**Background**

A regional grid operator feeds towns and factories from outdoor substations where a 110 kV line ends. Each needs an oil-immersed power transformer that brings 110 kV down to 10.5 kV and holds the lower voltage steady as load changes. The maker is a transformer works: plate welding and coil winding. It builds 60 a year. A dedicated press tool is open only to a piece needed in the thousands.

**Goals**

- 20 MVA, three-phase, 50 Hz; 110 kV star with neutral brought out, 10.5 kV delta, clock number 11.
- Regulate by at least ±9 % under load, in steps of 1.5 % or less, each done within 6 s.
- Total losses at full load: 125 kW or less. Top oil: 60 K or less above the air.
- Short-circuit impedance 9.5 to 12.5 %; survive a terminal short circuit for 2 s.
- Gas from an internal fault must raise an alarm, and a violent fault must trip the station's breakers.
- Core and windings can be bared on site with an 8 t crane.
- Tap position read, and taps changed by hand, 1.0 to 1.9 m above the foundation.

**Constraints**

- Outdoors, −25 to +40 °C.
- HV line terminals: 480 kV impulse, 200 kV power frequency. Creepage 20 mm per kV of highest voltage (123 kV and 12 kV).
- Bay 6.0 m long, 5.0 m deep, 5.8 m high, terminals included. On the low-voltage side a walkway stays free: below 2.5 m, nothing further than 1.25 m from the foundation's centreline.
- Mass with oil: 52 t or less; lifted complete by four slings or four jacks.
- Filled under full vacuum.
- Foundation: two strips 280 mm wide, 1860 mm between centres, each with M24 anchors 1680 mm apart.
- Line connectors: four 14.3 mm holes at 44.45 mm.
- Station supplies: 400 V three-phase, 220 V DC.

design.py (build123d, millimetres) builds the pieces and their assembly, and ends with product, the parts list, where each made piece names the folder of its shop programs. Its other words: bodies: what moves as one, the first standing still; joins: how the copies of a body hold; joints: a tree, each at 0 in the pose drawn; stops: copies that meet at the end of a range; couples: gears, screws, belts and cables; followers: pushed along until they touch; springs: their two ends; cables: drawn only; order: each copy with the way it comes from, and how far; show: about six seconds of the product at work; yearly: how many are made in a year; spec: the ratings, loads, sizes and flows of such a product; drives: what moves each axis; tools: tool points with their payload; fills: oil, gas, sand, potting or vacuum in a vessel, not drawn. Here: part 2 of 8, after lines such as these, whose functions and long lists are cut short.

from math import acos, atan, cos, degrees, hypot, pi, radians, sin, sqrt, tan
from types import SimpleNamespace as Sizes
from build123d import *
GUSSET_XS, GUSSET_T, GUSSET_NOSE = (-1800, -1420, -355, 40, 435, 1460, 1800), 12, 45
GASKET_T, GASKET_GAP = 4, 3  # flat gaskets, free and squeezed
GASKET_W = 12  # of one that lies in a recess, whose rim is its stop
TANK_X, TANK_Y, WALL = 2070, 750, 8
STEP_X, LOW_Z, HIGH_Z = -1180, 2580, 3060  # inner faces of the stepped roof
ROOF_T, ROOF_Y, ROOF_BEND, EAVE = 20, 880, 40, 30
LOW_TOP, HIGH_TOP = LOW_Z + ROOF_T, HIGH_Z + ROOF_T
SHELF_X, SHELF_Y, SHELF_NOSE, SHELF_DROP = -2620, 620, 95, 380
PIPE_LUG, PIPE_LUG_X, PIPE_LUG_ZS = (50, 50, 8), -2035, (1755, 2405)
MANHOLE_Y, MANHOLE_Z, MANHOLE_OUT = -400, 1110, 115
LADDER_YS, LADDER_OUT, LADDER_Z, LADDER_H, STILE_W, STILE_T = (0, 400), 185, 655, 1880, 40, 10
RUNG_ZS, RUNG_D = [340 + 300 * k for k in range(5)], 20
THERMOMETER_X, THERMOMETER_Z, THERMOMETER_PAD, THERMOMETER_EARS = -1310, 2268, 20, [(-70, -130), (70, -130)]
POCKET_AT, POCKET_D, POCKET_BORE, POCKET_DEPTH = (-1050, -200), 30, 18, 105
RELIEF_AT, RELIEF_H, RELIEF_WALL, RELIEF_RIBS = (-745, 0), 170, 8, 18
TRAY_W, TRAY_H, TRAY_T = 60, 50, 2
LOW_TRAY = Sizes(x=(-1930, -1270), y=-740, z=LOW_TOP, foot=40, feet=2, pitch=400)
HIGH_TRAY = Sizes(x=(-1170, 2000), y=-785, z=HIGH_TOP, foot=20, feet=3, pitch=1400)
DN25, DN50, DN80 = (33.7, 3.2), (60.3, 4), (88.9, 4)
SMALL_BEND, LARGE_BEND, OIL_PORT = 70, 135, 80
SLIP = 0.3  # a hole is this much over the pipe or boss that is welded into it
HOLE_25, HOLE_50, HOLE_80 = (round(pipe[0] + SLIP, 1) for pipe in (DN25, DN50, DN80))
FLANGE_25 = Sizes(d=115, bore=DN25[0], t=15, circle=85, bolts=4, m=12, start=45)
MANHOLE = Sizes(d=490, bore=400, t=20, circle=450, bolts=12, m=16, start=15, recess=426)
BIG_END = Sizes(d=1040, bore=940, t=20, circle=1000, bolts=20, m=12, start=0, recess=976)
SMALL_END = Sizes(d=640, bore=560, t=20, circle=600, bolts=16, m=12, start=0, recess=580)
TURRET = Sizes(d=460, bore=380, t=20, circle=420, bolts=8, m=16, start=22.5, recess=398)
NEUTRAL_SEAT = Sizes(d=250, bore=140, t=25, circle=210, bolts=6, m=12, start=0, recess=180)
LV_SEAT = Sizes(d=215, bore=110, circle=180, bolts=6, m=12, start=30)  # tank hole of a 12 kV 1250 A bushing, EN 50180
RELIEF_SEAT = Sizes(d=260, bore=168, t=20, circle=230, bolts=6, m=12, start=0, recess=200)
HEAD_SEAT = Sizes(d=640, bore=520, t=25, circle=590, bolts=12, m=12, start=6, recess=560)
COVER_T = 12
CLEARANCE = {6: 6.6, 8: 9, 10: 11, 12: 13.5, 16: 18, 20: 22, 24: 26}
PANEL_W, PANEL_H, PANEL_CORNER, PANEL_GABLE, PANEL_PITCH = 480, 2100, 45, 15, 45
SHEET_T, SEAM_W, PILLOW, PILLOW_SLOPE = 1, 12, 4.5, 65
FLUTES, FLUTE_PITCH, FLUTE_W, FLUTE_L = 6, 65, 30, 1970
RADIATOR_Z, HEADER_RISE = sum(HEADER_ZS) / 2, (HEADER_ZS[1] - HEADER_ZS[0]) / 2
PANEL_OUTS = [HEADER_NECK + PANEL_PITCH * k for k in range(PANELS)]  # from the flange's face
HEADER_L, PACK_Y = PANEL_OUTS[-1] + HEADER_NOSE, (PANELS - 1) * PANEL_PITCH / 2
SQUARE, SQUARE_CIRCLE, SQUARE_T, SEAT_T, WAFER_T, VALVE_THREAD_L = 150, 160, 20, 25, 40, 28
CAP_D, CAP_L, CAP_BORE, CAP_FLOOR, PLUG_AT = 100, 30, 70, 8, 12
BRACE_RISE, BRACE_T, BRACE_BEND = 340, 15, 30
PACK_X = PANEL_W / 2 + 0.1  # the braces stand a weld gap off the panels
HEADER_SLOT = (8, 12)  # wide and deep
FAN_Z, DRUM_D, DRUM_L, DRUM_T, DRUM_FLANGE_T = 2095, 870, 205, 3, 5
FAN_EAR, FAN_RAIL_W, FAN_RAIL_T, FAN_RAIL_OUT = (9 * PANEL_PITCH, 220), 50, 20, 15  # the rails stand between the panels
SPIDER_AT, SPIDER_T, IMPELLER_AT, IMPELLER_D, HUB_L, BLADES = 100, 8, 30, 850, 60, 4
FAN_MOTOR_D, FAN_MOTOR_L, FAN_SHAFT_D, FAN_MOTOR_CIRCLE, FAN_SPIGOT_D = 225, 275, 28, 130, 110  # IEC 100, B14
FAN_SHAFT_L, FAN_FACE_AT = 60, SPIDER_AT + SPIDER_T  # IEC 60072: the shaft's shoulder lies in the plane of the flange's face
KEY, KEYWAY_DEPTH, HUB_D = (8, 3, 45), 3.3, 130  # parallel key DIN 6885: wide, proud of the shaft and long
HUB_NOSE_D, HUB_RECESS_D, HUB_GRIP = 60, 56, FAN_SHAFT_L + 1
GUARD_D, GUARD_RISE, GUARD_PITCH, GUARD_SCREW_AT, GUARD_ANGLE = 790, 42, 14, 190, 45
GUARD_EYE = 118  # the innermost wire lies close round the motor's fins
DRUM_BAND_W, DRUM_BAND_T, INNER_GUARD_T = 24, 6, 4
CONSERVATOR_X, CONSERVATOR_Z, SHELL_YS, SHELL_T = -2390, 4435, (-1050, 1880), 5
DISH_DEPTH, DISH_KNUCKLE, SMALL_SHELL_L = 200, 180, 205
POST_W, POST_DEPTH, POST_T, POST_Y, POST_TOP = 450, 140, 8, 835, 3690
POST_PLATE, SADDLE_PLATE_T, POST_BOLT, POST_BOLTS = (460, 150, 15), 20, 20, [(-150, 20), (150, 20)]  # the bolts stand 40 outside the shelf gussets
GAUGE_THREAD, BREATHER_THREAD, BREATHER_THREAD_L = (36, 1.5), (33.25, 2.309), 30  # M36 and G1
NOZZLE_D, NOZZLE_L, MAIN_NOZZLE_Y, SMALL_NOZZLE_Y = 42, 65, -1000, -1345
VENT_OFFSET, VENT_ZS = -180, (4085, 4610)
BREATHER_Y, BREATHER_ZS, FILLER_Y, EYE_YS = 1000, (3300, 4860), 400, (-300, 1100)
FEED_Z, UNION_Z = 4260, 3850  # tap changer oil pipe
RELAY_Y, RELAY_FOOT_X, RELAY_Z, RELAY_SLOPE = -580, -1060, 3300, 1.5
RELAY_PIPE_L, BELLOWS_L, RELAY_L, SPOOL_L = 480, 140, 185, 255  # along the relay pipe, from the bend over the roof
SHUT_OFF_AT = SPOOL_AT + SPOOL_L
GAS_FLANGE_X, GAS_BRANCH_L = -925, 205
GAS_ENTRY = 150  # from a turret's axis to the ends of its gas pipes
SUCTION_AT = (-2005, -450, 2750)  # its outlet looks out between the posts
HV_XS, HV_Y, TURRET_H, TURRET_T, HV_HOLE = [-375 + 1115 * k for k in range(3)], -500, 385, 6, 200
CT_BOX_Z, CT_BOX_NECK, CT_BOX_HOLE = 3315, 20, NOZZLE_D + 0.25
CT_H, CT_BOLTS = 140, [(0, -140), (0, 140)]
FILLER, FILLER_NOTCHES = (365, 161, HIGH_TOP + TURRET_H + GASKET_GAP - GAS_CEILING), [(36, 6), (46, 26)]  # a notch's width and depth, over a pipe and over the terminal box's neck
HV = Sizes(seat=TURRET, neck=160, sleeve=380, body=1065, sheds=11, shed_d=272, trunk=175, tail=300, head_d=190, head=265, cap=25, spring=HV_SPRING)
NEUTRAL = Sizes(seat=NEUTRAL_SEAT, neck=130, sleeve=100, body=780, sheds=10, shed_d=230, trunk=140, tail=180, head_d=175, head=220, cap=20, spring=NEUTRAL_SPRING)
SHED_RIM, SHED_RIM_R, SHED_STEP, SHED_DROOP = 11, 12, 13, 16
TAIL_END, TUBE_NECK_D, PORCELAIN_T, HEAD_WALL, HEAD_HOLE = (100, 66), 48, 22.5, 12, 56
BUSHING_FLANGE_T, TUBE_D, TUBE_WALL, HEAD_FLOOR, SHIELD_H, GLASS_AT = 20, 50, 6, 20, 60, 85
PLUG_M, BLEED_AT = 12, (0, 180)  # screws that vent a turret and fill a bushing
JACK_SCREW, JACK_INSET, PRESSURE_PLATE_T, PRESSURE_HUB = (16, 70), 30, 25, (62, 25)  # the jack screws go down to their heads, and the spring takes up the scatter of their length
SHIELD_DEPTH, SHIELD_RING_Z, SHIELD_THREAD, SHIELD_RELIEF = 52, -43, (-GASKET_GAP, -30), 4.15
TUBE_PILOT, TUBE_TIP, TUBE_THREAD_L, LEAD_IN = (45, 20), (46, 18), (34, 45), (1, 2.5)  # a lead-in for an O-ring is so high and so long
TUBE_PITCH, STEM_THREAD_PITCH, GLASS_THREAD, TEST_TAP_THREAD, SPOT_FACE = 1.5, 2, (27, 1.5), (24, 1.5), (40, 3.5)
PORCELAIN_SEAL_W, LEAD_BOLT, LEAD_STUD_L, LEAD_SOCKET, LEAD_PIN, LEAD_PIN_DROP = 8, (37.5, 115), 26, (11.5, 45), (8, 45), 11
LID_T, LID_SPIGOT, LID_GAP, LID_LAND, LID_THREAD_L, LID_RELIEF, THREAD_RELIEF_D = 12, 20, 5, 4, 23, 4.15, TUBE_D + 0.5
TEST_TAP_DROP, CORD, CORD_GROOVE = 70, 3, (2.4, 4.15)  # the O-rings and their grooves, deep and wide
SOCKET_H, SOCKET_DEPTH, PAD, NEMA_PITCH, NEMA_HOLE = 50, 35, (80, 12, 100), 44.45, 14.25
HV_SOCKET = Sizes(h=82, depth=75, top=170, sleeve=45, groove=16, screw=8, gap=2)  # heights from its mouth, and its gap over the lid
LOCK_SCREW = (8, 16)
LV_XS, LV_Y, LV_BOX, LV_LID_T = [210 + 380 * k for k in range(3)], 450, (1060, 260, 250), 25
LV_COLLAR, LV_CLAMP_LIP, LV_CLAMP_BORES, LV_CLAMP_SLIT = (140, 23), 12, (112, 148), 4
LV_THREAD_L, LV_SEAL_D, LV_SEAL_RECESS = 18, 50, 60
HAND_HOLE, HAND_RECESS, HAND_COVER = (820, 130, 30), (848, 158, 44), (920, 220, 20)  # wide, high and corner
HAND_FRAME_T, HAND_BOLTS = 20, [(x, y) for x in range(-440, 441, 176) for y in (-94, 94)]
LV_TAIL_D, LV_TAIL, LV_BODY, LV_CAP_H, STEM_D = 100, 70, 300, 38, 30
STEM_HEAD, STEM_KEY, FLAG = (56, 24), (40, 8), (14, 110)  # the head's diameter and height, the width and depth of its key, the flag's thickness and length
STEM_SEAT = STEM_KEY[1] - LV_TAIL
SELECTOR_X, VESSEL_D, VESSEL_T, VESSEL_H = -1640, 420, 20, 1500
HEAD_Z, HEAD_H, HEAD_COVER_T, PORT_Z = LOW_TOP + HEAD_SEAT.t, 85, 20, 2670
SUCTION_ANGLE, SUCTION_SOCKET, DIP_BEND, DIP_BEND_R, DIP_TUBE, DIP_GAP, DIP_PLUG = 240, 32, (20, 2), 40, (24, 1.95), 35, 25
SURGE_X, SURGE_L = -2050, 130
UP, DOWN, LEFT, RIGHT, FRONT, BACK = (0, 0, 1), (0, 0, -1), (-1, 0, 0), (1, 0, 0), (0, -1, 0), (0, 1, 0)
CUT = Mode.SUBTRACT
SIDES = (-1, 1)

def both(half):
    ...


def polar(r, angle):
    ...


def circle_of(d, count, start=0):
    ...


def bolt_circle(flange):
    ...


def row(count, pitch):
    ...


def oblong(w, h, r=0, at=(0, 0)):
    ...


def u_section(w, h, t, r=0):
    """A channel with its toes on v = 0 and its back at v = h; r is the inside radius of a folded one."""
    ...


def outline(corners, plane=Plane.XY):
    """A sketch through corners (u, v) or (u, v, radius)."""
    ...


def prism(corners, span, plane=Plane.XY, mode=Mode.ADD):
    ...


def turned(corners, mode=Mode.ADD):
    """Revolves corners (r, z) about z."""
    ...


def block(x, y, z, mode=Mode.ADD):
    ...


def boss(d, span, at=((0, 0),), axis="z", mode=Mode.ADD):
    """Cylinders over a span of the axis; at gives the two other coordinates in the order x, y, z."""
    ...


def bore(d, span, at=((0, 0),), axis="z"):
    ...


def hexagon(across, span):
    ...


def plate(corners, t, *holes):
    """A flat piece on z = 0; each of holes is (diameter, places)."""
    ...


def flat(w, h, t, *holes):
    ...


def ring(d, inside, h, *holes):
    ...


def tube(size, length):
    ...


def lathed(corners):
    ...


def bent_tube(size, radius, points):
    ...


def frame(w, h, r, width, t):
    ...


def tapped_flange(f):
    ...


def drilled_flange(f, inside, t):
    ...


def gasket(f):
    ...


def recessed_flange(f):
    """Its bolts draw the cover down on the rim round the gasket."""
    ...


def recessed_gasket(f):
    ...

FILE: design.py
def make_pipe_lug():
    """Takes the clamp of a breather line from the conservator's small compartment."""
    out, h, t = PIPE_LUG
    return plate([(0, -h / 2), (out, -h / 2, 10), (out, h / 2, 10), (0, h / 2)], t, (CLEARANCE[10], [(out - 20, 0)]))


def make_shelf_gusset():
    reach = SHELF_X + TANK_X
    return plate([(0, 0), (reach, 0), (reach, -SHELF_NOSE), (-80, -SHELF_DROP), (0, -SHELF_DROP)], GUSSET_T)


def make_rating_plate():
    return plate(oblong(150, 218, 5), 1.5)


def make_manhole_neck():
    return tube((MANHOLE.bore, WALL), MANHOLE_OUT + WALL)


def make_manhole_flange():
    return recessed_flange(MANHOLE)


def make_manhole_gasket():
    return recessed_gasket(MANHOLE)


def make_manhole_cover():
    return drilled_flange(MANHOLE, 0, COVER_T)


def make_ladder_stile():
    outer, inner, w = LADDER_OUT + STILE_W / 2, LADDER_OUT - STILE_W / 2, STILE_W
    corners = [(0, 0), (outer, 0, 30), (outer, LADDER_H, 30), (0, LADDER_H), (0, LADDER_H - w), (inner, LADDER_H - w, 10), (inner, w, 10), (0, w)]
    return plate(corners, STILE_T, (RUNG_D + SLIP, [(LADDER_OUT, z) for z in RUNG_ZS]))


def make_ladder_rung():
    return ring(RUNG_D, 0, LADDER_YS[1] - LADDER_YS[0] + STILE_T)


def make_thermometer_pad():
    return plate(oblong(170, 250, 10, (0, -25)), THERMOMETER_PAD, (8, THERMOMETER_EARS))


def dial_ticks(r, z, count=11, sweep_angle=270):
    """Engraves a scale that is symmetric about +y, with a short tick between two long ones."""
    with Locations((0, 0, z)):
        for ticks, length, width in ((count, r / 3, 3), (2 * count - 1, r / 6, 2)):
            with PolarLocations(r * 7 / 6 - length / 2, ticks, 90 - sweep_angle / 2, sweep_angle, endpoint=True):
                Box(length, width, 3, mode=CUT)


def make_thermometer():
    with BuildPart() as part:
        prism(oblong(160, 220, 22), (0, 80))
        fillet(part.edges().group_by(Axis.Z)[-1], 8)
        prism(oblong(170, 40, 10, (0, -125)), (0, 5))
        bore(9, (0, 5), THERMOMETER_EARS)
        boss(22, (-165, -105), [(-30, 45), (30, 45)], "y")
        bore(116, (70, 80), [(0, 25)])
        with Locations((0, 25)):
            dial_ticks(42, 70)
        with Locations(Location((0, 25, 70), 140)):  # bezel and hand
            add(ring(116, 102, 12))
            block((-20, 54), both(3), (4, 7))
            boss(16, (0, 8))
    return part.part


def make_thermometer_pocket():
    r, inside, tip = POCKET_D / 2, POCKET_BORE / 2, -POCKET_DEPTH - 10
    return lathed([(0, tip), (r - 2, tip), (r, tip + 2), (r, 0), (20, 0), (20, 24), (19, 25), (inside, 25), (inside, -POCKET_DEPTH), (0, -POCKET_DEPTH)])


def make_welding_socket():
    """A welding socket M24, for the sampling cock and the filler plugs."""
    return lathed([(12, 0), (NOZZLE_D / 2, 0), (NOZZLE_D / 2, 28), (NOZZLE_D / 2 - 2, 30), (12, 30)])


def make_sampling_cock():
    with BuildPart() as part:
        turned([(0, -25), (12, -25), (12, 0), (18, 0), (18, 50), (26, 50), (26, 66, 4), (0, 66)])
        hexagon(41, (0, 14))
        boss(18, (-70, 0), [(0, 32)], "x")
        block((-78, -66), (-12, 45), (24, 40))
        bore(8, (-25, 45))
    return part.part


def make_relief_neck():
    return tube((RELIEF_SEAT.bore, RELIEF_WALL), RELIEF_H + ROOF_T)


def make_relief_flange():
    return recessed_flange(RELIEF_SEAT)


def make_relief_gasket():
    return recessed_gasket(RELIEF_SEAT)


def make_relief_valve():
    with BuildPart() as part:
        turned([(65, 0), (RELIEF_SEAT.d / 2, 0), (RELIEF_SEAT.d / 2, 15), (98, 15), (98, 130, 25), (6, 130), (6, 122), (90, 122, 18), (90, 20), (65, 20)])
        with Locations((0, 0, 72)):
            with PolarLocations(98, RELIEF_RIBS, 180 / RELIEF_RIBS):
                Box(8, 6, 64)
        bore(CLEARANCE[12], (0, 15), bolt_circle(RELIEF_SEAT))
        block(both(45), (70, 110), (30, 70), CUT)
        prism([(x, y + RELIEF_SEAT.circle / 2) for x, y in circle_of(15, 6)], (15, 27))  # its bleed screw
    return part.part


def make_relief_disc():
    """The sprung disc with its signal pin."""
    return lathed([(0, 20), (78, 20), (78, 28), (6, 28), (6, 145), (0, 145)])


def make_cable_tray(tray):
    return plate(u_section(TRAY_W, TRAY_H, TRAY_T, 2 * TRAY_T), tray.x[1] - tray.x[0])


def make_low_cable_tray():
    return make_cable_tray(LOW_TRAY)


def make_high_cable_tray():
    return make_cable_tray(HIGH_TRAY)


def make_tray_foot():
    """Stands on edge under the low tray and lies flat under the high one."""
    with BuildPart() as part:
        Box(LOW_TRAY.foot, TRAY_W, HIGH_TRAY.foot)
    return part.part


# ---------------------------------------------------------------- radiators and fans

SQUARE_HOLES = circle_of(SQUARE_CIRCLE, 4, 45)
FAN_EARS = [(i * FAN_EAR[0], j * FAN_EAR[1]) for i in SIDES for j in SIDES]
BRACE_X, BRACE_YS = PACK_X + BRACE_T / 2, (-PACK_Y - BRACE_T, PACK_Y + BRACE_T + BRACE_BEND)
BRACE_LINE = [(-BRACE_X, BRACE_YS[0], 0), (-BRACE_X, BRACE_YS[1], 0), (BRACE_X, BRACE_YS[1], 0), (BRACE_X, BRACE_YS[0], 0)]


def panel_outline(inset=0):
    """Both ends slope toward the headers, so that a panel vents and drains."""
    x, slope, r = PANEL_W / 2 - inset, 2 * PANEL_GABLE / PANEL_W, PANEL_CORNER - inset
    ridge = PANEL_H / 2 - inset * hypot(1, slope)
    end = [(x, ridge - x * slope, r), (0, ridge, 0), (-x, ridge - x * slope, r)]
    return end + [(-u, -v, r) for u, v, r in end]


def pillow(z):
    """The room under a sheet's inner (z = 0) or outer face."""
    grow = z * tan(radians(90 - PILLOW_SLOPE) / 2)
    with BuildPart(mode=Mode.PRIVATE) as part:
        extrude(outline(panel_outline(SEAM_W - grow), Plane.XY.offset(z)), PILLOW, dir=UP, taper=PILLOW_SLOPE)
        with BuildSketch(Plane.XY.offset(z + PILLOW)):
            with GridLocations(FLUTE_PITCH, 0, FLUTES, 1):
                SlotOverall(FLUTE_L - 2 * grow, FLUTE_W - 2 * grow, rotation=90)
        extrude(amount=-PILLOW, taper=PILLOW_SLOPE, mode=CUT)
    return part.part


def make_radiator_sheet():
    """Half of a panel: a flat seam round a pressed pillow, parted into oil channels by flutes."""
    with BuildPart() as part:
        prism(panel_outline(), (0, SHEET_T))
        add(pillow(SHEET_T))
        add(pillow(0), mode=CUT)
        bore(DN80[0], (0, PILLOW + SHEET_T), [(0, y) for y in both(HEADER_RISE)])
    return part.part


def make_header():
    """A slot toward -y opens into each panel."""
    with BuildPart() as part:
        add(tube(DN80, HEADER_L), rotation=(0, 0, 90))
        with Locations(*[(0, 0, z) for z in PANEL_OUTS]):
            block(both(DN80[0]), (-DN80[0], HEADER_SLOT[1] - DN80[0] / 2), both(HEADER_SLOT[0] / 2), CUT)
    return part.part


def make_header_cap():
    spigot = DN80[0] / 2 - DN80[1]
    with BuildPart() as part:
        turned([(CAP_BORE / 2, -6), (spigot, -6), (spigot, 0), (CAP_D / 2, 0), (CAP_D / 2, CAP_L - 3), (CAP_D / 2 - 3, CAP_L), (0, CAP_L), (0, CAP_L - CAP_FLOOR),
                (CAP_BORE / 2, CAP_L - CAP_FLOOR)])
        block(both(20), (CAP_D / 2 - 2, CAP_D), (0, CAP_L), CUT)
        bore(12, (0, CAP_D), [(0, PLUG_AT)], "y")
    return part.part


def make_lifting_eye():
    return plate([(0, -32), (70, -32, 30), (70, 32, 30), (0, 32)], 12, (30, [(38, 0)]))


def make_square_flange():
    return plate(oblong(SQUARE, SQUARE, 15), SQUARE_T, (HOLE_80, [(0, 0)]), (CLEARANCE[16], SQUARE_HOLES))


def make_square_seat():
    return plate(oblong(SQUARE, SQUARE, 15), SEAT_T, (HOLE_80, [(0, 0)]), (16, SQUARE_HOLES))


def make_panel_brace():
    """A square bar along both edges of the panels."""
    with BuildPart() as part:
        with BuildLine() as path:
            FilletPolyline(*BRACE_LINE, radius=BRACE_BEND)
        with BuildSketch(Plane(BRACE_LINE[0], z_dir=BACK)):
            Rectangle(BRACE_T, BRACE_T)
        sweep(path=path.wire())
    return part.part


def make_fan_rail():
    """Reaches from header to header, so that a fan's weight and shaking pass by the panels' seams"""
    edge, pad, arm, tip = PANEL_W / 2, PACK_X + FAN_RAIL_OUT, HEADER_RISE - PANEL_GABLE, DN80[0] / 6
    low, high = ears = [FAN_Z - RADIATOR_Z + z for z in both(FAN_EAR[1])]
    end = [(edge, arm, PANEL_CORNER), (tip, arm, 0), (tip, arm - FAN_RAIL_W, 0), (edge - FAN_RAIL_W, arm - FAN_RAIL_W, FAN_RAIL_W)]
    with BuildPart() as part:
        prism(end + [(x, -y, r) for x, y, r in reversed(end)] + [(edge, low - 60), (pad, low - 30), (pad, high + 30), (edge, high + 60)], both(FAN_RAIL_T / 2))
        bore(DN80[0] + SLIP, both(FAN_RAIL_T), [(0, y) for y in both(HEADER_RISE)])
        prism(oblong(2 * FAN_RAIL_OUT, BRACE_T + 2, at=(pad - 1, BRACE_RISE)), both(FAN_RAIL_T / 2), mode=CUT)
        bore(10, (pad - 22, pad), [(y, 0) for y in ears], "x")
    return part.part


def make_butterfly_body(welded=True):
    """A radiator's valve is welded to the tank, and stays there shut when the radiator comes off; the relay's is a wafer."""
    face = WAFER_T / 2
    span = (-face - SEAT_T * welded, face)
    with BuildPart() as part:
        prism(oblong(SQUARE, SQUARE, 15), span)
        boss(30, (0, 84), axis="x")
        bore(OIL_PORT, span)
        if welded:
            bore(16, (face - VALVE_THREAD_L, face), SQUARE_HOLES)
        else:
            bore(CLEARANCE[16], span, SQUARE_HOLES)
        bore(12, (-55, 84), axis="x")
    return part.part


def make_butterfly_disc():
    with BuildPart() as part:
        boss(79.7, both(2), axis="y")
        boss(12, (-52, 92), axis="x")
        block((85, 93), both(10), (-12, 75))
    return part.part


def make_fan_flange():
    with BuildPart() as part:
        boss(DRUM_D + 16, (0, DRUM_FLANGE_T))
        for x, y in FAN_EARS:
            prism(oblong(130, 44, 15, (x * 0.9, y)), (0, DRUM_FLANGE_T))
        bore(DRUM_D, (0, DRUM_FLANGE_T))
        bore(CLEARANCE[10], (0, DRUM_FLANGE_T), FAN_EARS)
    return part.part


def make_fan_drum():
    with BuildPart() as part:
        add(tube((DRUM_D, DRUM_T), DRUM_L))
        for axis in "xy":
            bore(CLEARANCE[6], both(DRUM_D), [(0, GUARD_SCREW_AT)], axis)
    return part.part


def make_drum_band():
    """Stiffens the drum's mouth and takes the guard's screws"""
    with BuildPart() as part:
        add(tube((DRUM_D - 2 * DRUM_T, DRUM_BAND_T), DRUM_BAND_W))
        for axis in "xy":
            bore(6, both(DRUM_D), [(0, DRUM_BAND_W / 2)], axis)
    return part.part


def make_fan_spider():
    with BuildPart() as part:
        with BuildSketch():
            Rectangle(DRUM_D, 50)
            Rectangle(50, DRUM_D)
            Circle(110)
            Circle(DRUM_D / 2 - DRUM_T, mode=Mode.INTERSECT)
        extrude(amount=SPIDER_T)
        bore(FAN_SPIGOT_D + 0.5, (0, SPIDER_T))
        bore(CLEARANCE[8], (0, SPIDER_T), circle_of(FAN_MOTOR_CIRCLE, 4, 45))
    return part.part


def make_fan_motor():
    r = FAN_MOTOR_D / 2
    with BuildPart() as part:
        turned([(0, 4), (FAN_SPIGOT_D / 2 - 8, 4), (FAN_SPIGOT_D / 2 - 8, -3.5), (FAN_SPIGOT_D / 2, -3.5), (FAN_SPIGOT_D / 2, 0), (80, 0), (r - 15, 30), (r - 15, FAN_MOTOR_L, 20), (0, FAN_MOTOR_L)])
        with PolarLocations(0, 20, 9):
            block((r - 18, r), both(2.5), (40, FAN_MOTOR_L - 22))
        block(both(45), (-r - 25, 0), (175, 250))
        bore(FAN_SHAFT_D + 7, (-3, 200))
        bore(8, (0, 16), circle_of(FAN_MOTOR_CIRCLE, 4, 45))
    return part.part


def make_fan_shaft():
    """The motor's shaft with its key, from its free end."""
    with BuildPart() as part:
        boss(FAN_SHAFT_D, (0, FAN_SHAFT_L))
        boss(FAN_SHAFT_D + 6.9, (FAN_SHAFT_L, 250))
        block((0, FAN_SHAFT_D / 2 + KEY[1]), both(KEY[0] / 2), ((FAN_SHAFT_L - KEY[2]) / 2, (FAN_SHAFT_L + KEY[2]) / 2))
        bore(10, (0, 28))
    return part.part


def make_impeller():
    """Cast hub and twisted blades; its nose reaches through the spider to the shaft's shoulder. One fan blows into the bank and the other, run backward, draws from it."""
    nose = FAN_FACE_AT - IMPELLER_AT
    stations = [(45, 80, 40), (180, 150, 27), (IMPELLER_D / 2 - 12, 190, 17)]  # radius, chord, pitch angle
    with BuildPart() as blade:
        for r, chord, angle in stations:
            with BuildSketch(Plane((r, 0, HUB_L / 2 - 4 * (r > 45)), x_dir=BACK, z_dir=RIGHT)):
                Rectangle(chord, 8, rotation=angle)
        loft(ruled=True)
    with BuildPart() as part:
        boss(HUB_D, (0, HUB_L))
        with PolarLocations(0, BLADES):
            add(blade.part)
        boss(HUB_NOSE_D, (HUB_L, nose))
        bore(HUB_RECESS_D, (0, nose - HUB_GRIP))
        bore(FAN_SHAFT_D, (0, nose))
        block((0, FAN_SHAFT_D / 2 + KEYWAY_DEPTH), both(KEY[0] / 2), (0, nose), CUT)
    return part.part


def make_hub_washer():
    return ring(45, CLEARANCE[10], 5)


def make_fan_guard():
    """Wire rings on eight spokes; four spokes end in tabs over the drum."""
    r, crown, eye = DRUM_D / 2, GUARD_D / 2, GUARD_EYE
    with BuildPart() as spoke:
        prism([(eye - 2, GUARD_RISE), (crown, GUARD_RISE), (r + 3, 6), (r + 3, 0), (r - 2, 0), (crown - 3, GUARD_RISE - 7), (eye - 2, GUARD_RISE - 7)], both(4), Plane.XZ)
    wires = [(x, GUARD_RISE) for x in range(eye, int(crown), GUARD_PITCH)] + [(crown + k * 11, GUARD_RISE - k * 9.5) for k in range(4)]
    with BuildPart() as part:
        with PolarLocations(0, 8):
            add(spoke.part)
        with PolarLocations(0, 4):
            block((r, r + 3), both(10), (-28, 4))
        for axis in "xy":
            bore(CLEARANCE[6], both(DRUM_D), [(0, GUARD_SCREW_AT - DRUM_L)], axis)
        with BuildSketch(Plane.XZ):
            with Locations(*wires):
                Rectangle(3, 3)
        revolve(axis=Axis.Z)
    return part.part


def make_inner_guard():
    """Flat wire rings on four spokes, clamped between the fan's flange and its rails"""
    with BuildPart() as part:
        with BuildSketch():
            for x, y in FAN_EARS[2:]:
                Rectangle(2 * hypot(x, y), 8, rotation=degrees(atan(y / x)))
            with Locations(*FAN_EARS):
                Circle(14)
        extrude(amount=INNER_GUARD_T)
        with BuildSketch(Plane.XZ):
            with Locations(*[(r, INNER_GUARD_T / 2) for r in range(GUARD_PITCH // 2 + 2, DRUM_D // 2, GUARD_PITCH)]):
                Rectangle(3, 3)
        revolve(axis=Axis.Z)
        bore(CLEARANCE[10], (0, INNER_GUARD_T), FAN_EARS)
    return part.part


# ---------------------------------------------------------------- conservator and pipes

SHELL_R, SMALL_R = BIG_END.bore / 2, SMALL_END.bore / 2
PARTITION_Y = SHELL_YS[0] - DISH_DEPTH
SADDLE_H = CONSERVATOR_Z - POST_TOP - SADDLE_PLATE_T  # up to the shell's axis


def relay_point(along):
    """A point of the relay pipe's axis, seen from its foot on the roof."""
    return (-along * cos(radians(RELAY_SLOPE)), 0, RELAY_Z - HIGH_TOP + along * sin(radians(RELAY_SLOPE)))


RISER_CORNER = relay_point((RELAY_FOOT_X - CONSERVATOR_X) / cos(radians(RELAY_SLOPE)))
FEED_RUN = CONSERVATOR_X - SURGE_X + SURGE_L + 2 * GASKET_GAP
SUCTION_END = (SUCTION_AT[0] - SELECTOR_X, SUCTION_AT[1], SUCTION_AT[2] - PORT_Z)

LV_GAS_YS = (HV_Y + TURRET.bore / 2 - 10, LV_Y - LV_BOX[1] / 2 + TURRET_T)
# Corners of the pipes' centre lines
RELAY_LINE = [(0, 0, SEAT_T + GASKET_GAP), relay_point(0), relay_point(RELAY_PIPE_L)]
RISER_LINE = [relay_point(SHUT_OFF_AT + WAFER_T), RISER_CORNER, (RISER_CORNER[0], 0, CONSERVATOR_Z - SHELL_R + 45 - HIGH_TOP)]
FEED_LINE = [(0, 0, 0), (FEED_RUN, 0, 0), (FEED_RUN, 0, UNION_Z - PORT_Z)]
INNER_LINE = [(0, 0, 0), (0, 0, FEED_Z - UNION_Z), (0, PARTITION_Y - 10, FEED_Z - UNION_Z)]
SUCTION_LINE = [*((*polar(r, SUCTION_ANGLE), 0) for r in (HEAD_SEAT.d / 2 - 30, 395)), (SUCTION_END[0] + 120, *SUCTION_END[1:]), SUCTION_END]


def make_post():
    return plate(u_section(POST_W, POST_DEPTH, POST_T, 2 * POST_T), POST_TOP - LOW_TOP - 2 * POST_PLATE[2])


def make_post_plate():
    return flat(*POST_PLATE, (CLEARANCE[POST_BOLT], POST_BOLTS))


def make_saddle_plate():
    return flat(*POST_PLATE[:2], SADDLE_PLATE_T, (POST_BOLT, POST_BOLTS))


def make_saddle():
    """Its back is cut to the shell and its legs end square under it; the folds between are relieved."""
    r, leg = 2 * POST_T, POST_W / 2 - POST_T
    under = lambda x: SADDLE_H - sqrt(SHELL_R**2 - x**2)
    with BuildPart() as part:
        prism(u_section(POST_W, POST_DEPTH, POST_T, r), (0, under(leg)))
        block(both(POST_W), (POST_DEPTH - POST_T - r, POST_DEPTH), (under(leg - r), SADDLE_H), CUT)
        bore(2 * SHELL_R, (0, POST_DEPTH), [(0, SADDLE_H)], "y")
    return part.part


def make_conservator_shell():
    """Along z from the rear end, with +y up."""
    rear = SHELL_YS[1]
    with BuildPart() as part:
        add(tube((2 * SHELL_R, SHELL_T), rear - SHELL_YS[0]))
        for d, y in ((HOLE_80, RELAY_Y), (NOZZLE_D + SLIP, MAIN_NOZZLE_Y), (HOLE_25, BREATHER_Y), (HOLE_25, 0)):
            bore(d, (-SHELL_R - 1, 0), [(0, rear - y)], "y")
        bore(NOZZLE_D + SLIP, (0, SHELL_R + 1), [(0, rear - FILLER_Y)], "y")
    return part.part


def make_conservator_head():
    """The dished front end; its flat middle parts the two oils."""
    r, t = SHELL_R, SHELL_T
    with BuildPart() as part:
        turned([(r - t, 0), (r, 0), (r, DISH_DEPTH, DISH_KNUCKLE), (0, DISH_DEPTH), (0, DISH_DEPTH - t), (r - t, DISH_DEPTH - t, DISH_KNUCKLE - t)])
        bore(HOLE_25, (DISH_DEPTH - t, DISH_DEPTH), [(0, FEED_Z - CONSERVATOR_Z)])
    return part.part


def make_big_flange():
    return recessed_flange(BIG_END)


def make_big_gasket():
    return recessed_gasket(BIG_END)


def make_big_cover():
    return drilled_flange(BIG_END, GAUGE_THREAD[0], COVER_T)


def make_small_shell():
    """The tap changer's own oil compartment."""
    z = PARTITION_Y - SMALL_NOZZLE_Y
    with BuildPart() as part:
        add(tube((2 * SMALL_R, SHELL_T), SMALL_SHELL_L))
        bore(NOZZLE_D + SLIP, (-SMALL_R - 1, 0), [(0, z)], "y")
        bore(HOLE_25, (-SMALL_R, 0), [(VENT_OFFSET, z)], "y")
    return part.part


def make_small_flange():
    return recessed_flange(SMALL_END)


def make_small_gasket():
    return recessed_gasket(SMALL_END)


def make_small_cover():
    return drilled_flange(SMALL_END, GAUGE_THREAD[0], COVER_T)


def make_nozzle():
    f = FLANGE_25
    with BuildPart() as part:
        turned([(12.5, 0), (f.d / 2, 0), (f.d / 2, f.t), (NOZZLE_D / 2, f.t, 5), (NOZZLE_D / 2, NOZZLE_L), (12.5, NOZZLE_L)])
        bore(f.m, (0, f.t), bolt_circle(f))
    return part.part


def make_pipe_gasket():
    return gasket(FLANGE_25)


def make_tapped_pipe_flange():
    return tapped_flange(FLANGE_25)


def make_pipe_flange():
    return drilled_flange(FLANGE_25, HOLE_25, FLANGE_25.t)


def make_vent_pipe():
    """Its flange takes the small compartment's breather line, which is fitted on site."""
    return tube(DN25, VENT_ZS[1] - VENT_ZS[0])


def make_breather_pipe():
    r, neck, length = DN25[0] / 2, BREATHER_THREAD[0] / 2, BREATHER_ZS[1] - BREATHER_ZS[0]
    return lathed([(r - DN25[1], 0), (neck, 0), (neck, BREATHER_THREAD_L), (r, BREATHER_THREAD_L), (r, length), (r - DN25[1], length)])


def make_level_gauge():
    with BuildPart() as part:
        turned([(4, -30), (GAUGE_THREAD[0] / 2, -30), (GAUGE_THREAD[0] / 2, 0), (70, 0), (70, 30), (88, 35), (88, 70, 5), (76, 70), (76, 58), (4, 58)])
        dial_ticks(62, 58)
    return part.part


def make_level_hand():
    with BuildPart() as part:
        boss(8, (-70, 60))
        boss(12, (-52, -48))
        boss(20, (59, 66))
        prism([(-35, -6), (66, -2), (66, 2), (-35, 6)], (61, 64))
    return part.part


def make_level_float(arm):
    with BuildPart() as part:
        boss(20, both(8))
        boss(6, (0, arm - 40), axis="x")
        with Locations((arm - 30, 0, 0)):
            Sphere(30)
        bore(8, both(8))
    return part.part


def make_breather():
    """Air rises through an oil cup and the silica gel"""
    return lathed([(10, -380), (45, -380, 8), (45, -330), (80, -330), (80, -312), (72, -312), (72, -40), (80, -40), (80, -20), (26, -15), (26, 25),
                   (BREATHER_THREAD[0] / 2, 25), (BREATHER_THREAD[0] / 2, 0), (10, 0)])


def make_relay_pipe():
    """From the roof to the bellows; the turrets' gas pipe enters its bend."""
    with BuildPart() as part:
        add(bent_tube(DN80, LARGE_BEND, RELAY_LINE))
        bore(HOLE_25, (-LARGE_BEND, LARGE_BEND), [(0, RELAY_Z - HIGH_TOP)], "x")
    return part.part


def make_square_gasket():
    return plate(oblong(SQUARE, SQUARE, 15), GASKET_T, (82, [(0, 0)]), (CLEARANCE[16], SQUARE_HOLES))


def make_gas_branch():
    return tube(DN25, GAS_BRANCH_L)


def make_gas_pipe():
    return tube(DN25, HV_XS[0] - GAS_ENTRY - GAS_FLANGE_X - GASKET_GAP)


def make_gas_link():
    return tube(DN25, HV_XS[1] - HV_XS[0] - 2 * GAS_ENTRY)


def make_lv_gas_pipe():
    """Leads gas from under the LV lid to the middle turret, and so to the relay"""
    return tube(DN25, LV_GAS_YS[1] - LV_GAS_YS[0])


def make_surge_stub():
    return tube(DN25, SELECTOR_X - HEAD_SEAT.d / 2 + 30 - SURGE_X)


def make_riser_pipe():
    """Stands 40 proud inside the conservator, so that sludge stays behind."""
    return bent_tube(DN80, LARGE_BEND, RISER_LINE)


def make_spool_pipe():
    return tube(DN80, SPOOL_L)


def make_bellows():
    folds = [c for z in range(30, BELLOWS_L - 30, 17) for c in ((46, z), (60, z + 3), (60, z + 9), (46, z + 12))]
    with BuildPart() as part:
        turned([(40, 0), (97, 0), (97, SQUARE_T), (46, SQUARE_T), *folds, (46, BELLOWS_L - SQUARE_T), (97, BELLOWS_L - SQUARE_T), (97, BELLOWS_L), (40, BELLOWS_L)])
        bore(CLEARANCE[16], (0, SQUARE_T), SQUARE_HOLES)
        bore(16, (BELLOWS_L - SQUARE_T, BELLOWS_L), SQUARE_HOLES)
    return part.part


def make_gas_relay():
    """Two floats; along z, with +y up."""
    middle = RELAY_L / 2
    with BuildPart() as part:
        turned([(0, 0), (97, 0), (97, 18), (50, 18), (50, RELAY_L - 18), (97, RELAY_L - 18), (97, RELAY_L), (0, RELAY_L)])
        prism(oblong(120, 120, 25, (0, middle)), (-85, 70), Plane.XZ)
        prism(oblong(145, 140, 25, (0, middle)), (-100, -85), Plane.XZ)
        prism(oblong(100, 100, 15, (0, middle)), (-130, -100), Plane.XZ)
        boss(16, (130, 150), [(0, middle)], "y")
        prism(oblong(130, 62, 20, (10, middle)), (60, 68), Plane.YZ)  # the window in its frame
        prism(oblong(114, 46, 12, (10, middle)), (61, 68), Plane.YZ, CUT)
        bore(OIL_PORT, (0, RELAY_L))
        for span in ((0, 18), (RELAY_L - 18, RELAY_L)):
            bore(16, span, SQUARE_HOLES)
    return part.part


def make_surge_relay():
    """Trips on an oil surge from the tap changer"""
    f = FLANGE_25
    with BuildPart() as part:
        turned([(0, 0), (f.d / 2, 0), (f.d / 2, f.t), (22, f.t), (22, SURGE_L - f.t), (f.d / 2, SURGE_L - f.t), (f.d / 2, SURGE_L), (0, SURGE_L)])
        prism(oblong(80, 80, 15, (0, SURGE_L / 2)), (-85, 40), Plane.XZ)
        bore(25, (0, SURGE_L))
        for span in ((0, f.t), (SURGE_L - f.t, SURGE_L)):
            bore(f.m, span, bolt_circle(f))
    return part.part


def make_feed_pipe():
    """From the surge relay up to the union"""
    return bent_tube(DN25, SMALL_BEND, FEED_LINE)


def make_inner_pipe():
    """From the union through the main oil to the small compartment"""
    return bent_tube(DN25, SMALL_BEND, INNER_LINE)


def make_pipe_union():
    with BuildPart() as part:
        boss(44, both(35))
        for span in ((-35, -12), (12, 35)):
            hexagon(50, span)
        bore(DN25[0], both(35))
    return part.part


def make_suction_pipe():
    return bent_tube(DN25, SMALL_BEND, SUCTION_LINE)


# ---------------------------------------------------------------- bushings

def make_turret(k=0):
    """The gas pipe runs through the first two turrets and ends in the last; the LV box's enters the middle one from behind."""
    with BuildPart() as part:
        add(tube((TURRET.bore, TURRET_T), TURRET_H))
        bore(HOLE_25, (-TURRET.bore, 0 if k == 2 else TURRET.bore), [(RELAY_Y - HV_Y, RELAY_Z - HIGH_TOP)], "x")
        bore(CT_BOX_HOLE, (-TURRET.bore, 0), [(0, CT_BOX_Z - HIGH_TOP)], "y")
        if k == 1:
            bore(HOLE_25, (0, TURRET.bore), [(0, RELAY_Z - HIGH_TOP)], "y")
    return part.part


def make_middle_turret():
    return make_turret(1)


def make_end_turret():
    return make_turret(2)


def make_turret_flange():
    return recessed_flange(TURRET)


def make_turret_gasket():
    return recessed_gasket(TURRET)


def make_current_transformer():
    """A wound ring core in cast resin"""
    return ring(320, 190, CT_H, (CLEARANCE[10], CT_BOLTS))


def make_turret_filler():
    """Bonded under an HV flange, it fills the turret above the gas pipes, so that gas runs on to the relay; it is notched round what enters the turret"""
    (pipe, neck), r = FILLER_NOTCHES, TURRET.bore / 2
    with BuildPart() as part:
        add(ring(*FILLER))
        for x in both(r):
            prism(oblong(2 * (r - GAS_ENTRY + 5), pipe[0], 12, (x, RELAY_Y - HV_Y)), (0, pipe[1]), mode=CUT)
        for y, (w, depth) in ((r, pipe), (-r, neck)):
            prism(oblong(w, w, 12, (0, y)), (0, depth), mode=CUT)
    return part.part


def make_terminal_box():
    """Its neck is welded into the turret."""
    with BuildPart() as part:
        turned([(0, -12), (NOZZLE_D / 2, -12), (NOZZLE_D / 2, CT_BOX_NECK), (100, CT_BOX_NECK + 25), (100, 135), (118, 135), (118, 155, 4), (70, 155), (65, 161), (0, 161)])
        boss(14, (155, 161), circle_of(208, 6))
    return part.part


def seal_recess(inside):
    """Round a porcelain's bore; outside it the ground end bears on the metal."""
    return inside + 2 * PORCELAIN_SEAL_W + 4


def trunk_recess(b):
    return seal_recess(b.trunk - 2 * PORCELAIN_T)


def make_bushing_flange(b):
    """Mounting flange, with the earthed sleeve below and the test tap on its neck."""
    inside, sleeve, neck = b.trunk / 2 - PORCELAIN_T, b.trunk / 2 - 7.5, b.trunk / 2
    with BuildPart() as part:
        turned([(inside, -b.sleeve), (sleeve, -b.sleeve), (sleeve, 0), (b.seat.d / 2, 0), (b.seat.d / 2, BUSHING_FLANGE_T), (neck - 5, BUSHING_FLANGE_T, 12),
                (neck - 5, b.neck - 45), (neck + 6, b.neck - 20), (neck + 6, b.neck), (inside, b.neck)])
        for z in (-b.sleeve, b.neck - GASKET_GAP):
            bore(trunk_recess(b), (z, z + GASKET_GAP))
        bore(TEST_TAP_THREAD[0], (-neck, 0), [(0, b.neck - TEST_TAP_DROP)], "y")
        bore(SPOT_FACE[0], (-neck, 5 - neck + SPOT_FACE[1]), [(0, b.neck - TEST_TAP_DROP)], "y")
        bore(CLEARANCE[b.seat.m], (0, BUSHING_FLANGE_T), bolt_circle(b.seat))
        if b.seat is TURRET:
            bore(PLUG_M, (0, BUSHING_FLANGE_T), [BLEED_AT])
    return part.part


def make_hv_flange():
    return make_bushing_flange(HV)


def shed(trunk, tip, z):
    drip = z - SHED_DROOP
    return [(trunk, z), (trunk + 4, z + 4), (tip - 2.5, drip), (tip, drip + 2), (tip, drip + SHED_RIM, SHED_RIM_R), (trunk + 3, z + 21), (trunk, z + 27)]

def make_porcelain(b):
    """Large and small sheds take turns."""
    r, first = b.trunk / 2, 45
    pitch = (b.body - first - 65) / (b.sheds - 1)
    sheds = [c for k in range(2 * b.sheds - 1) for c in shed(r, b.shed_d / 2 - SHED_STEP * (k % 2), first + k * pitch / 2)]
    return lathed([(r - PORCELAIN_T, 0), (r, 0), *sheds, (r, b.body), (r - PORCELAIN_T, b.body)])


def make_hv_porcelain():
    return make_porcelain(HV)


def make_tail_porcelain(b):
    """The insulator under oil"""
    return lathed([(b.trunk / 2 - PORCELAIN_T, 0), (b.trunk / 2 - 7.5, 0), *((d / 2, -b.tail) for d in TAIL_END)])


def make_hv_tail():
    return make_tail_porcelain(HV)


def lid_seat(b):
    return b.neck + b.body + b.head + LID_GAP


def lid_top(b):
    return lid_seat(b) + b.cap


def lead_shoulder(b):
    return lid_top(b) + HV_SOCKET.gap + HV_SOCKET.sleeve


def lid_holes(b):
    """Two jack screws, and the filling plug between them."""
    return [polar(b.head_d / 2 - JACK_INSET, angle) for angle in (0, 180, 90)]


def tube_span(b):
    return (-b.sleeve - b.tail - SHIELD_DEPTH, lead_shoulder(b) - 1)


def tube_shoulder(b):
    return lid_seat(b) - LID_SPIGOT + LID_THREAD_L


def tube_ends(b):
    """The pilot under the lower thread, and the neck over the upper one."""
    (low, high), (rise, run), (pilot, neck, tip) = tube_span(b), LEAD_IN, (d / 2 for d in (TUBE_PILOT[0], TUBE_NECK_D, TUBE_TIP[0]))
    return ([(pilot - rise, low), (pilot, low + run), (pilot, low + TUBE_PILOT[1])],
            [(neck, tube_shoulder(b)), (neck, high - TUBE_TIP[1] - run), (tip, high - TUBE_TIP[1]), (tip, high)])


def make_bushing_tube(b):
    """Ties the bushing together, and carries the draw lead's bolt on a cross pin. Its ends are stepped and coned, so that no O-ring passes a thread or the pin's hole"""
    (low, high), (pilot, neck), r = tube_span(b), tube_ends(b), TUBE_D / 2
    with BuildPart() as part:
        turned([(r - TUBE_WALL, low), *pilot, (r, pilot[-1][1]), (r, neck[0][1]), *neck, (r - TUBE_WALL, high)])
        bore(LEAD_PIN[0], both(TUBE_D), [(0, lead_shoulder(b) - LEAD_PIN_DROP)], "x")
    return part.part


def make_lead_bolt():
    """The draw lead is brazed into its socket. The terminal is drawn down on its shoulder with 13 kN, copper on copper at any heat; the pin only bears the lead and that torque"""
    (d, h), (socket, depth), stud = LEAD_BOLT, LEAD_SOCKET, STEM_D / 2
    with BuildPart() as part:
        turned([(0, 0), (stud - 1.5, 0), (stud, -1.5), (stud, -LEAD_STUD_L), (d / 2, -LEAD_STUD_L), (d / 2, -h), (socket / 2, -h), (socket / 2, depth - h), (0, depth - h)])
        bore(LEAD_PIN[0], both(d), [(0, -LEAD_STUD_L - LEAD_PIN_DROP)], "x")
    return part.part


def make_hv_tube():
    return make_bushing_tube(HV)


def make_condenser(b):
    """Paper wound with grading foils"""
    r, low, high = b.trunk / 2 - 28, 20 - b.sleeve - b.tail, b.neck + b.body - 40
    return lathed([(TUBE_D / 2, low), (TUBE_D / 2 + 3, low), (r, -b.sleeve), (r, b.neck + 60), (TUBE_D / 2 + 3, high), (TUBE_D / 2, high)])


def make_hv_condenser():
    return make_condenser(HV)


def make_bushing_head(b):
    r = b.head_d / 2
    with BuildPart() as part:
        turned([(HEAD_HOLE / 2, 0), (b.trunk / 2, 0), (r, 12), (r, b.head), (r - HEAD_WALL + LEAD_IN[0], b.head), (r - HEAD_WALL, b.head - LEAD_IN[1]),
                (r - HEAD_WALL, HEAD_FLOOR, 5), (HEAD_HOLE / 2, HEAD_FLOOR)])
        bore(trunk_recess(b), (0, GASKET_GAP))
        bore(GLASS_THREAD[0], (-r - 1, 0), [(0, GLASS_AT)], "y")
        bore(SPOT_FACE[0], (-r - 1, SPOT_FACE[1] - r), [(0, GLASS_AT)], "y")
    return part.part


def make_hv_head():
    return make_bushing_head(HV)


def lid_grooves(b):
    """The spans of the groove round the spigot, of the thread's relief, and of the groove round the tube."""
    wide, thread_end = CORD_GROOVE[1], LID_THREAD_L - LID_SPIGOT
    return (LID_LAND - LID_SPIGOT, LID_LAND - LID_SPIGOT + wide), (thread_end, thread_end + LID_RELIEF), (b.cap - LID_LAND - wide, b.cap - LID_LAND)


def make_head_lid(b):
    """The tube's nut. It is run down on the head by hand while the spring is slack; its jack screws then wind the spring, and lift it clear of the head,
    in whose bore it slides as the tube grows. O-rings seal it there and round the tube"""
    r, inside, spigot, deep = b.head_d / 2, TUBE_NECK_D / 2 + 0.1, b.head_d / 2 - HEAD_WALL - 0.1, CORD_GROOVE[0]
    cap, ((low, high), relief, recess) = r - JACK_INSET - 20, lid_grooves(b)
    groove = [(spigot, low), (r - HEAD_WALL - deep, low), (r - HEAD_WALL - deep, high), (spigot, high)]
    with BuildPart() as part:
        turned([(inside, -LID_SPIGOT), (spigot - 1, -LID_SPIGOT), (spigot, 2 - LID_SPIGOT), *groove, (spigot, 0), (r, 0), (r, LID_T, 8), (cap, LID_T), (cap, b.cap, 3), (inside, b.cap)])
        bore(TUBE_D, (-LID_SPIGOT, relief[0]))
        bore(THREAD_RELIEF_D, relief)
        bore(TUBE_NECK_D + 2 * deep, recess)
        bore(JACK_SCREW[0], (-LID_SPIGOT, LID_T), lid_holes(b)[:2])
        bore(PLUG_M, (-LID_SPIGOT, LID_T), lid_holes(b)[2:])
    return part.part


def make_o_ring(inside):
    with BuildPart() as part:
        Torus((inside + CORD) / 2, CORD / 2)
    return part.part


def porcelain_seal(recess):
    """Between a porcelain's ground end and the metal"""
    return ring(recess, recess - 2 * PORCELAIN_SEAL_W, GASKET_T)


def make_hv_seal():
    return porcelain_seal(trunk_recess(HV))


def make_neutral_seal():
    return porcelain_seal(trunk_recess(NEUTRAL))


def make_tail_seal():
    """Between the tail and the shield"""
    return porcelain_seal(seal_recess(TAIL_END[1]))


def make_test_tap():
    """Its cap earths the condenser's last foil."""
    r, tip = TEST_TAP_THREAD[0] / 2, SPOT_FACE[1] - 23
    return lathed([(0, tip), (2, tip), (2, -15), (r, -15), (r, 0), (18, 0), (18, 30, 3), (0, 30)])


def make_hv_lid():
    return make_head_lid(HV)


def make_neutral_seat():
    return recessed_flange(NEUTRAL_SEAT)


def make_neutral_gasket():
    return recessed_gasket(NEUTRAL_SEAT)


def make_neutral_flange():
    return make_bushing_flange(NEUTRAL)


def make_neutral_porcelain():
    return make_porcelain(NEUTRAL)


def make_neutral_tail():
    return make_tail_porcelain(NEUTRAL)


def make_neutral_tube():
    return make_bushing_tube(NEUTRAL)


def make_neutral_condenser():
    return make_condenser(NEUTRAL)


def make_neutral_head():
    return make_bushing_head(NEUTRAL)


def make_neutral_lid():
    return make_head_lid(NEUTRAL)


def make_sight_glass():
    r, shoulder, rise = GLASS_THREAD[0] / 2, SPOT_FACE[0] / 2 - 2, SPOT_FACE[1] + 0.5
    screws = circle_of(76, 3, 90)
    with BuildPart() as part:
        turned([(0, -9), (r, -9), (r, 0), (shoulder, 0), (shoulder, rise), (31, rise), (31, rise + 14, 6), (0, rise + 14)])
        boss(16, (rise, rise + 4), screws)
        boss(8, (rise, rise + 7), screws)
    return part.part


def make_head_spring(b):
    return tube(b.spring[:2], b.spring[2])


def make_hv_spring():
    return make_head_spring(HV)


def make_neutral_spring():
    return make_head_spring(NEUTRAL)


def make_pressure_plate(b):
    """Lies on the head spring and takes the jack screws' tips; its hub slides on the tube"""
    r, inside, hub = b.head_d / 2 - HEAD_WALL - 3, TUBE_D / 2 + 0.3, PRESSURE_HUB[0] / 2
    return lathed([(inside, -PRESSURE_HUB[1]), (hub, -PRESSURE_HUB[1]), (hub, 0, 0.8), (r, 0), (r, PRESSURE_PLATE_T), (inside, PRESSURE_PLATE_T)])


def make_hv_pressure_plate():
    return make_pressure_plate(HV)


def make_neutral_pressure_plate():
    return make_pressure_plate(NEUTRAL)


def shield_seat():
    """The bore for the tube's pilot, from its lead-in down."""
    r, mouth = TUBE_PILOT[0] / 2 + 0.1, SHIELD_THREAD[1] - SHIELD_RELIEF
    return [(r + LEAD_IN[0], mouth), (r, mouth - LEAD_IN[1]), (r, -SHIELD_DEPTH)]


def make_corona_shield():
    """Closes the tail and rounds off its field; an O-ring on the tube's plain pilot, beyond the thread, keeps the bushing's oil in"""
    inside, r, mouth = TUBE_D / 2 - TUBE_WALL, TUBE_D / 2, shield_seat()[0][1]
    with BuildPart() as part:
        turned([(r, 0), (62, 0, 10), (62, -SHIELD_H, 30), (inside, -SHIELD_H), (inside, -SHIELD_DEPTH), *reversed(shield_seat()), (r, mouth)])
        bore(seal_recess(TAIL_END[1]), (-GASKET_GAP, 0))
        bore(THREAD_RELIEF_D, (mouth, SHIELD_THREAD[1]))
        bore(TUBE_PILOT[0] + 2 * CORD_GROOVE[0], [SHIELD_RING_Z + z for z in both(CORD_GROOVE[1] / 2)])
    return part.part


def terminal_flare(mouth, h):
    """From the socket's mouth to where the pad has its full width."""
    r = mouth / 2 + 12
    return [(r, 0), (r, h + 1), (PAD[0] / 2 + 1, h + 8)]


def make_terminal(mouth, h, depth, top):
    """An M30 socket with a four-hole NEMA pad."""
    a = PAD[0] / 2
    with BuildPart() as part:
        boss(PAD[0], (0, h))
        prism([(-a, h), (a, h), (a, top, 8), (-a, top, 8)], both(PAD[1] / 2), Plane.XZ)
        turned([(0, 0), *terminal_flare(mouth, h), (a + 1, top), (0, top)], Mode.INTERSECT)
        bore(STEM_D, (0, depth))
        bore(NEMA_HOLE, both(PAD[1]), [(x, top - a + z) for x in row(2, NEMA_PITCH) for z in row(2, NEMA_PITCH)], "y")
    return part.part


def make_hv_terminal():
    """Seats on the lead bolt, clear of lid and tube's end. An O-ring in its sleeve keeps the oil in and the rain out; a screw under that locks it to the tube."""
    with BuildPart() as part:
        add(make_terminal(TUBE_NECK_D, HV_SOCKET.h, HV_SOCKET.depth, HV_SOCKET.top))
        bore(TUBE_NECK_D + 0.2, (0, HV_SOCKET.sleeve))
        bore(TUBE_NECK_D + 2 * CORD_GROOVE[0], (HV_SOCKET.groove, HV_SOCKET.groove + CORD_GROOVE[1]))
        bore(LOCK_SCREW[0], (-PAD[0], 0), [(0, HV_SOCKET.screw)], "x")
    return part.part


def make_lv_box():
    with BuildPart() as part:
        add(frame(LV_BOX[0], LV_BOX[1], 60, TURRET_T, LV_BOX[2] + ROOF_T))
        bore(HOLE_25, (-LV_BOX[1], 0), [(HV_XS[1] - LV_XS[1], RELAY_Z - HIGH_Z)], "y")
        prism(oblong(*HAND_HOLE, (0, ROOF_T + LV_BOX[2] / 2)), (-LV_BOX[1], 0), Plane.XZ, CUT)
    return part.part


def make_hand_hole_frame():
    """Through it the risers are bolted to the LV bushings"""
    with BuildPart() as part:
        add(plate(oblong(*HAND_COVER), HAND_FRAME_T, (12, HAND_BOLTS)))
        prism(oblong(*HAND_HOLE), (0, HAND_FRAME_T), mode=CUT)
        prism(oblong(*HAND_RECESS), (HAND_FRAME_T - GASKET_GAP, HAND_FRAME_T), mode=CUT)
    return part.part


def make_hand_hole_gasket():
    return frame(*HAND_RECESS, GASKET_W, GASKET_T)


def make_hand_hole_cover():
    return plate(oblong(*HAND_COVER), COVER_T, (CLEARANCE[12], HAND_BOLTS))


def make_lv_lid():
    """Stainless, so that no magnetic ring closes round a phase; it is let into the box down to the gas pipe, and its bolt holes are blind"""
    xs = [x - LV_XS[1] for x in LV_XS]
    with BuildPart() as part:
        add(plate(oblong(*(size - 2 * TURRET_T - SLIP for size in LV_BOX[:2]), 60 - TURRET_T), LV_LID_T, (LV_SEAT.bore, [(x, 0) for x in xs])))
        bore(LV_SEAT.m, (LV_LID_T - LV_THREAD_L, LV_LID_T), [(x + u, v) for x in xs for u, v in bolt_circle(LV_SEAT)])
    return part.part


def make_lv_gasket():
    """Stretched over the porcelain's tail, under its collar"""
    return ring(LV_COLLAR[0], LV_TAIL_D - 2, GASKET_T)


def make_lv_porcelain():
    """A slot across its tail keys the stem"""
    inside, tail, collar, h = STEM_D / 2 + 2, LV_TAIL_D / 2, LV_COLLAR[0] / 2, LV_COLLAR[1]
    sheds = [c for drop in (156, 96, 36) for c in shed(48, 86, LV_BODY - drop)]
    with BuildPart() as part:
        turned([(inside, -LV_TAIL), (tail, -LV_TAIL), (tail, 0), (collar, 0), (collar, h), (54, h), (48, h + 10), *sheds, (48, LV_BODY, 5), (inside, LV_BODY)])
        block(both(tail), both(STEM_KEY[0] / 2 + 1), (-LV_TAIL, STEM_SEAT), CUT)
    return part.part
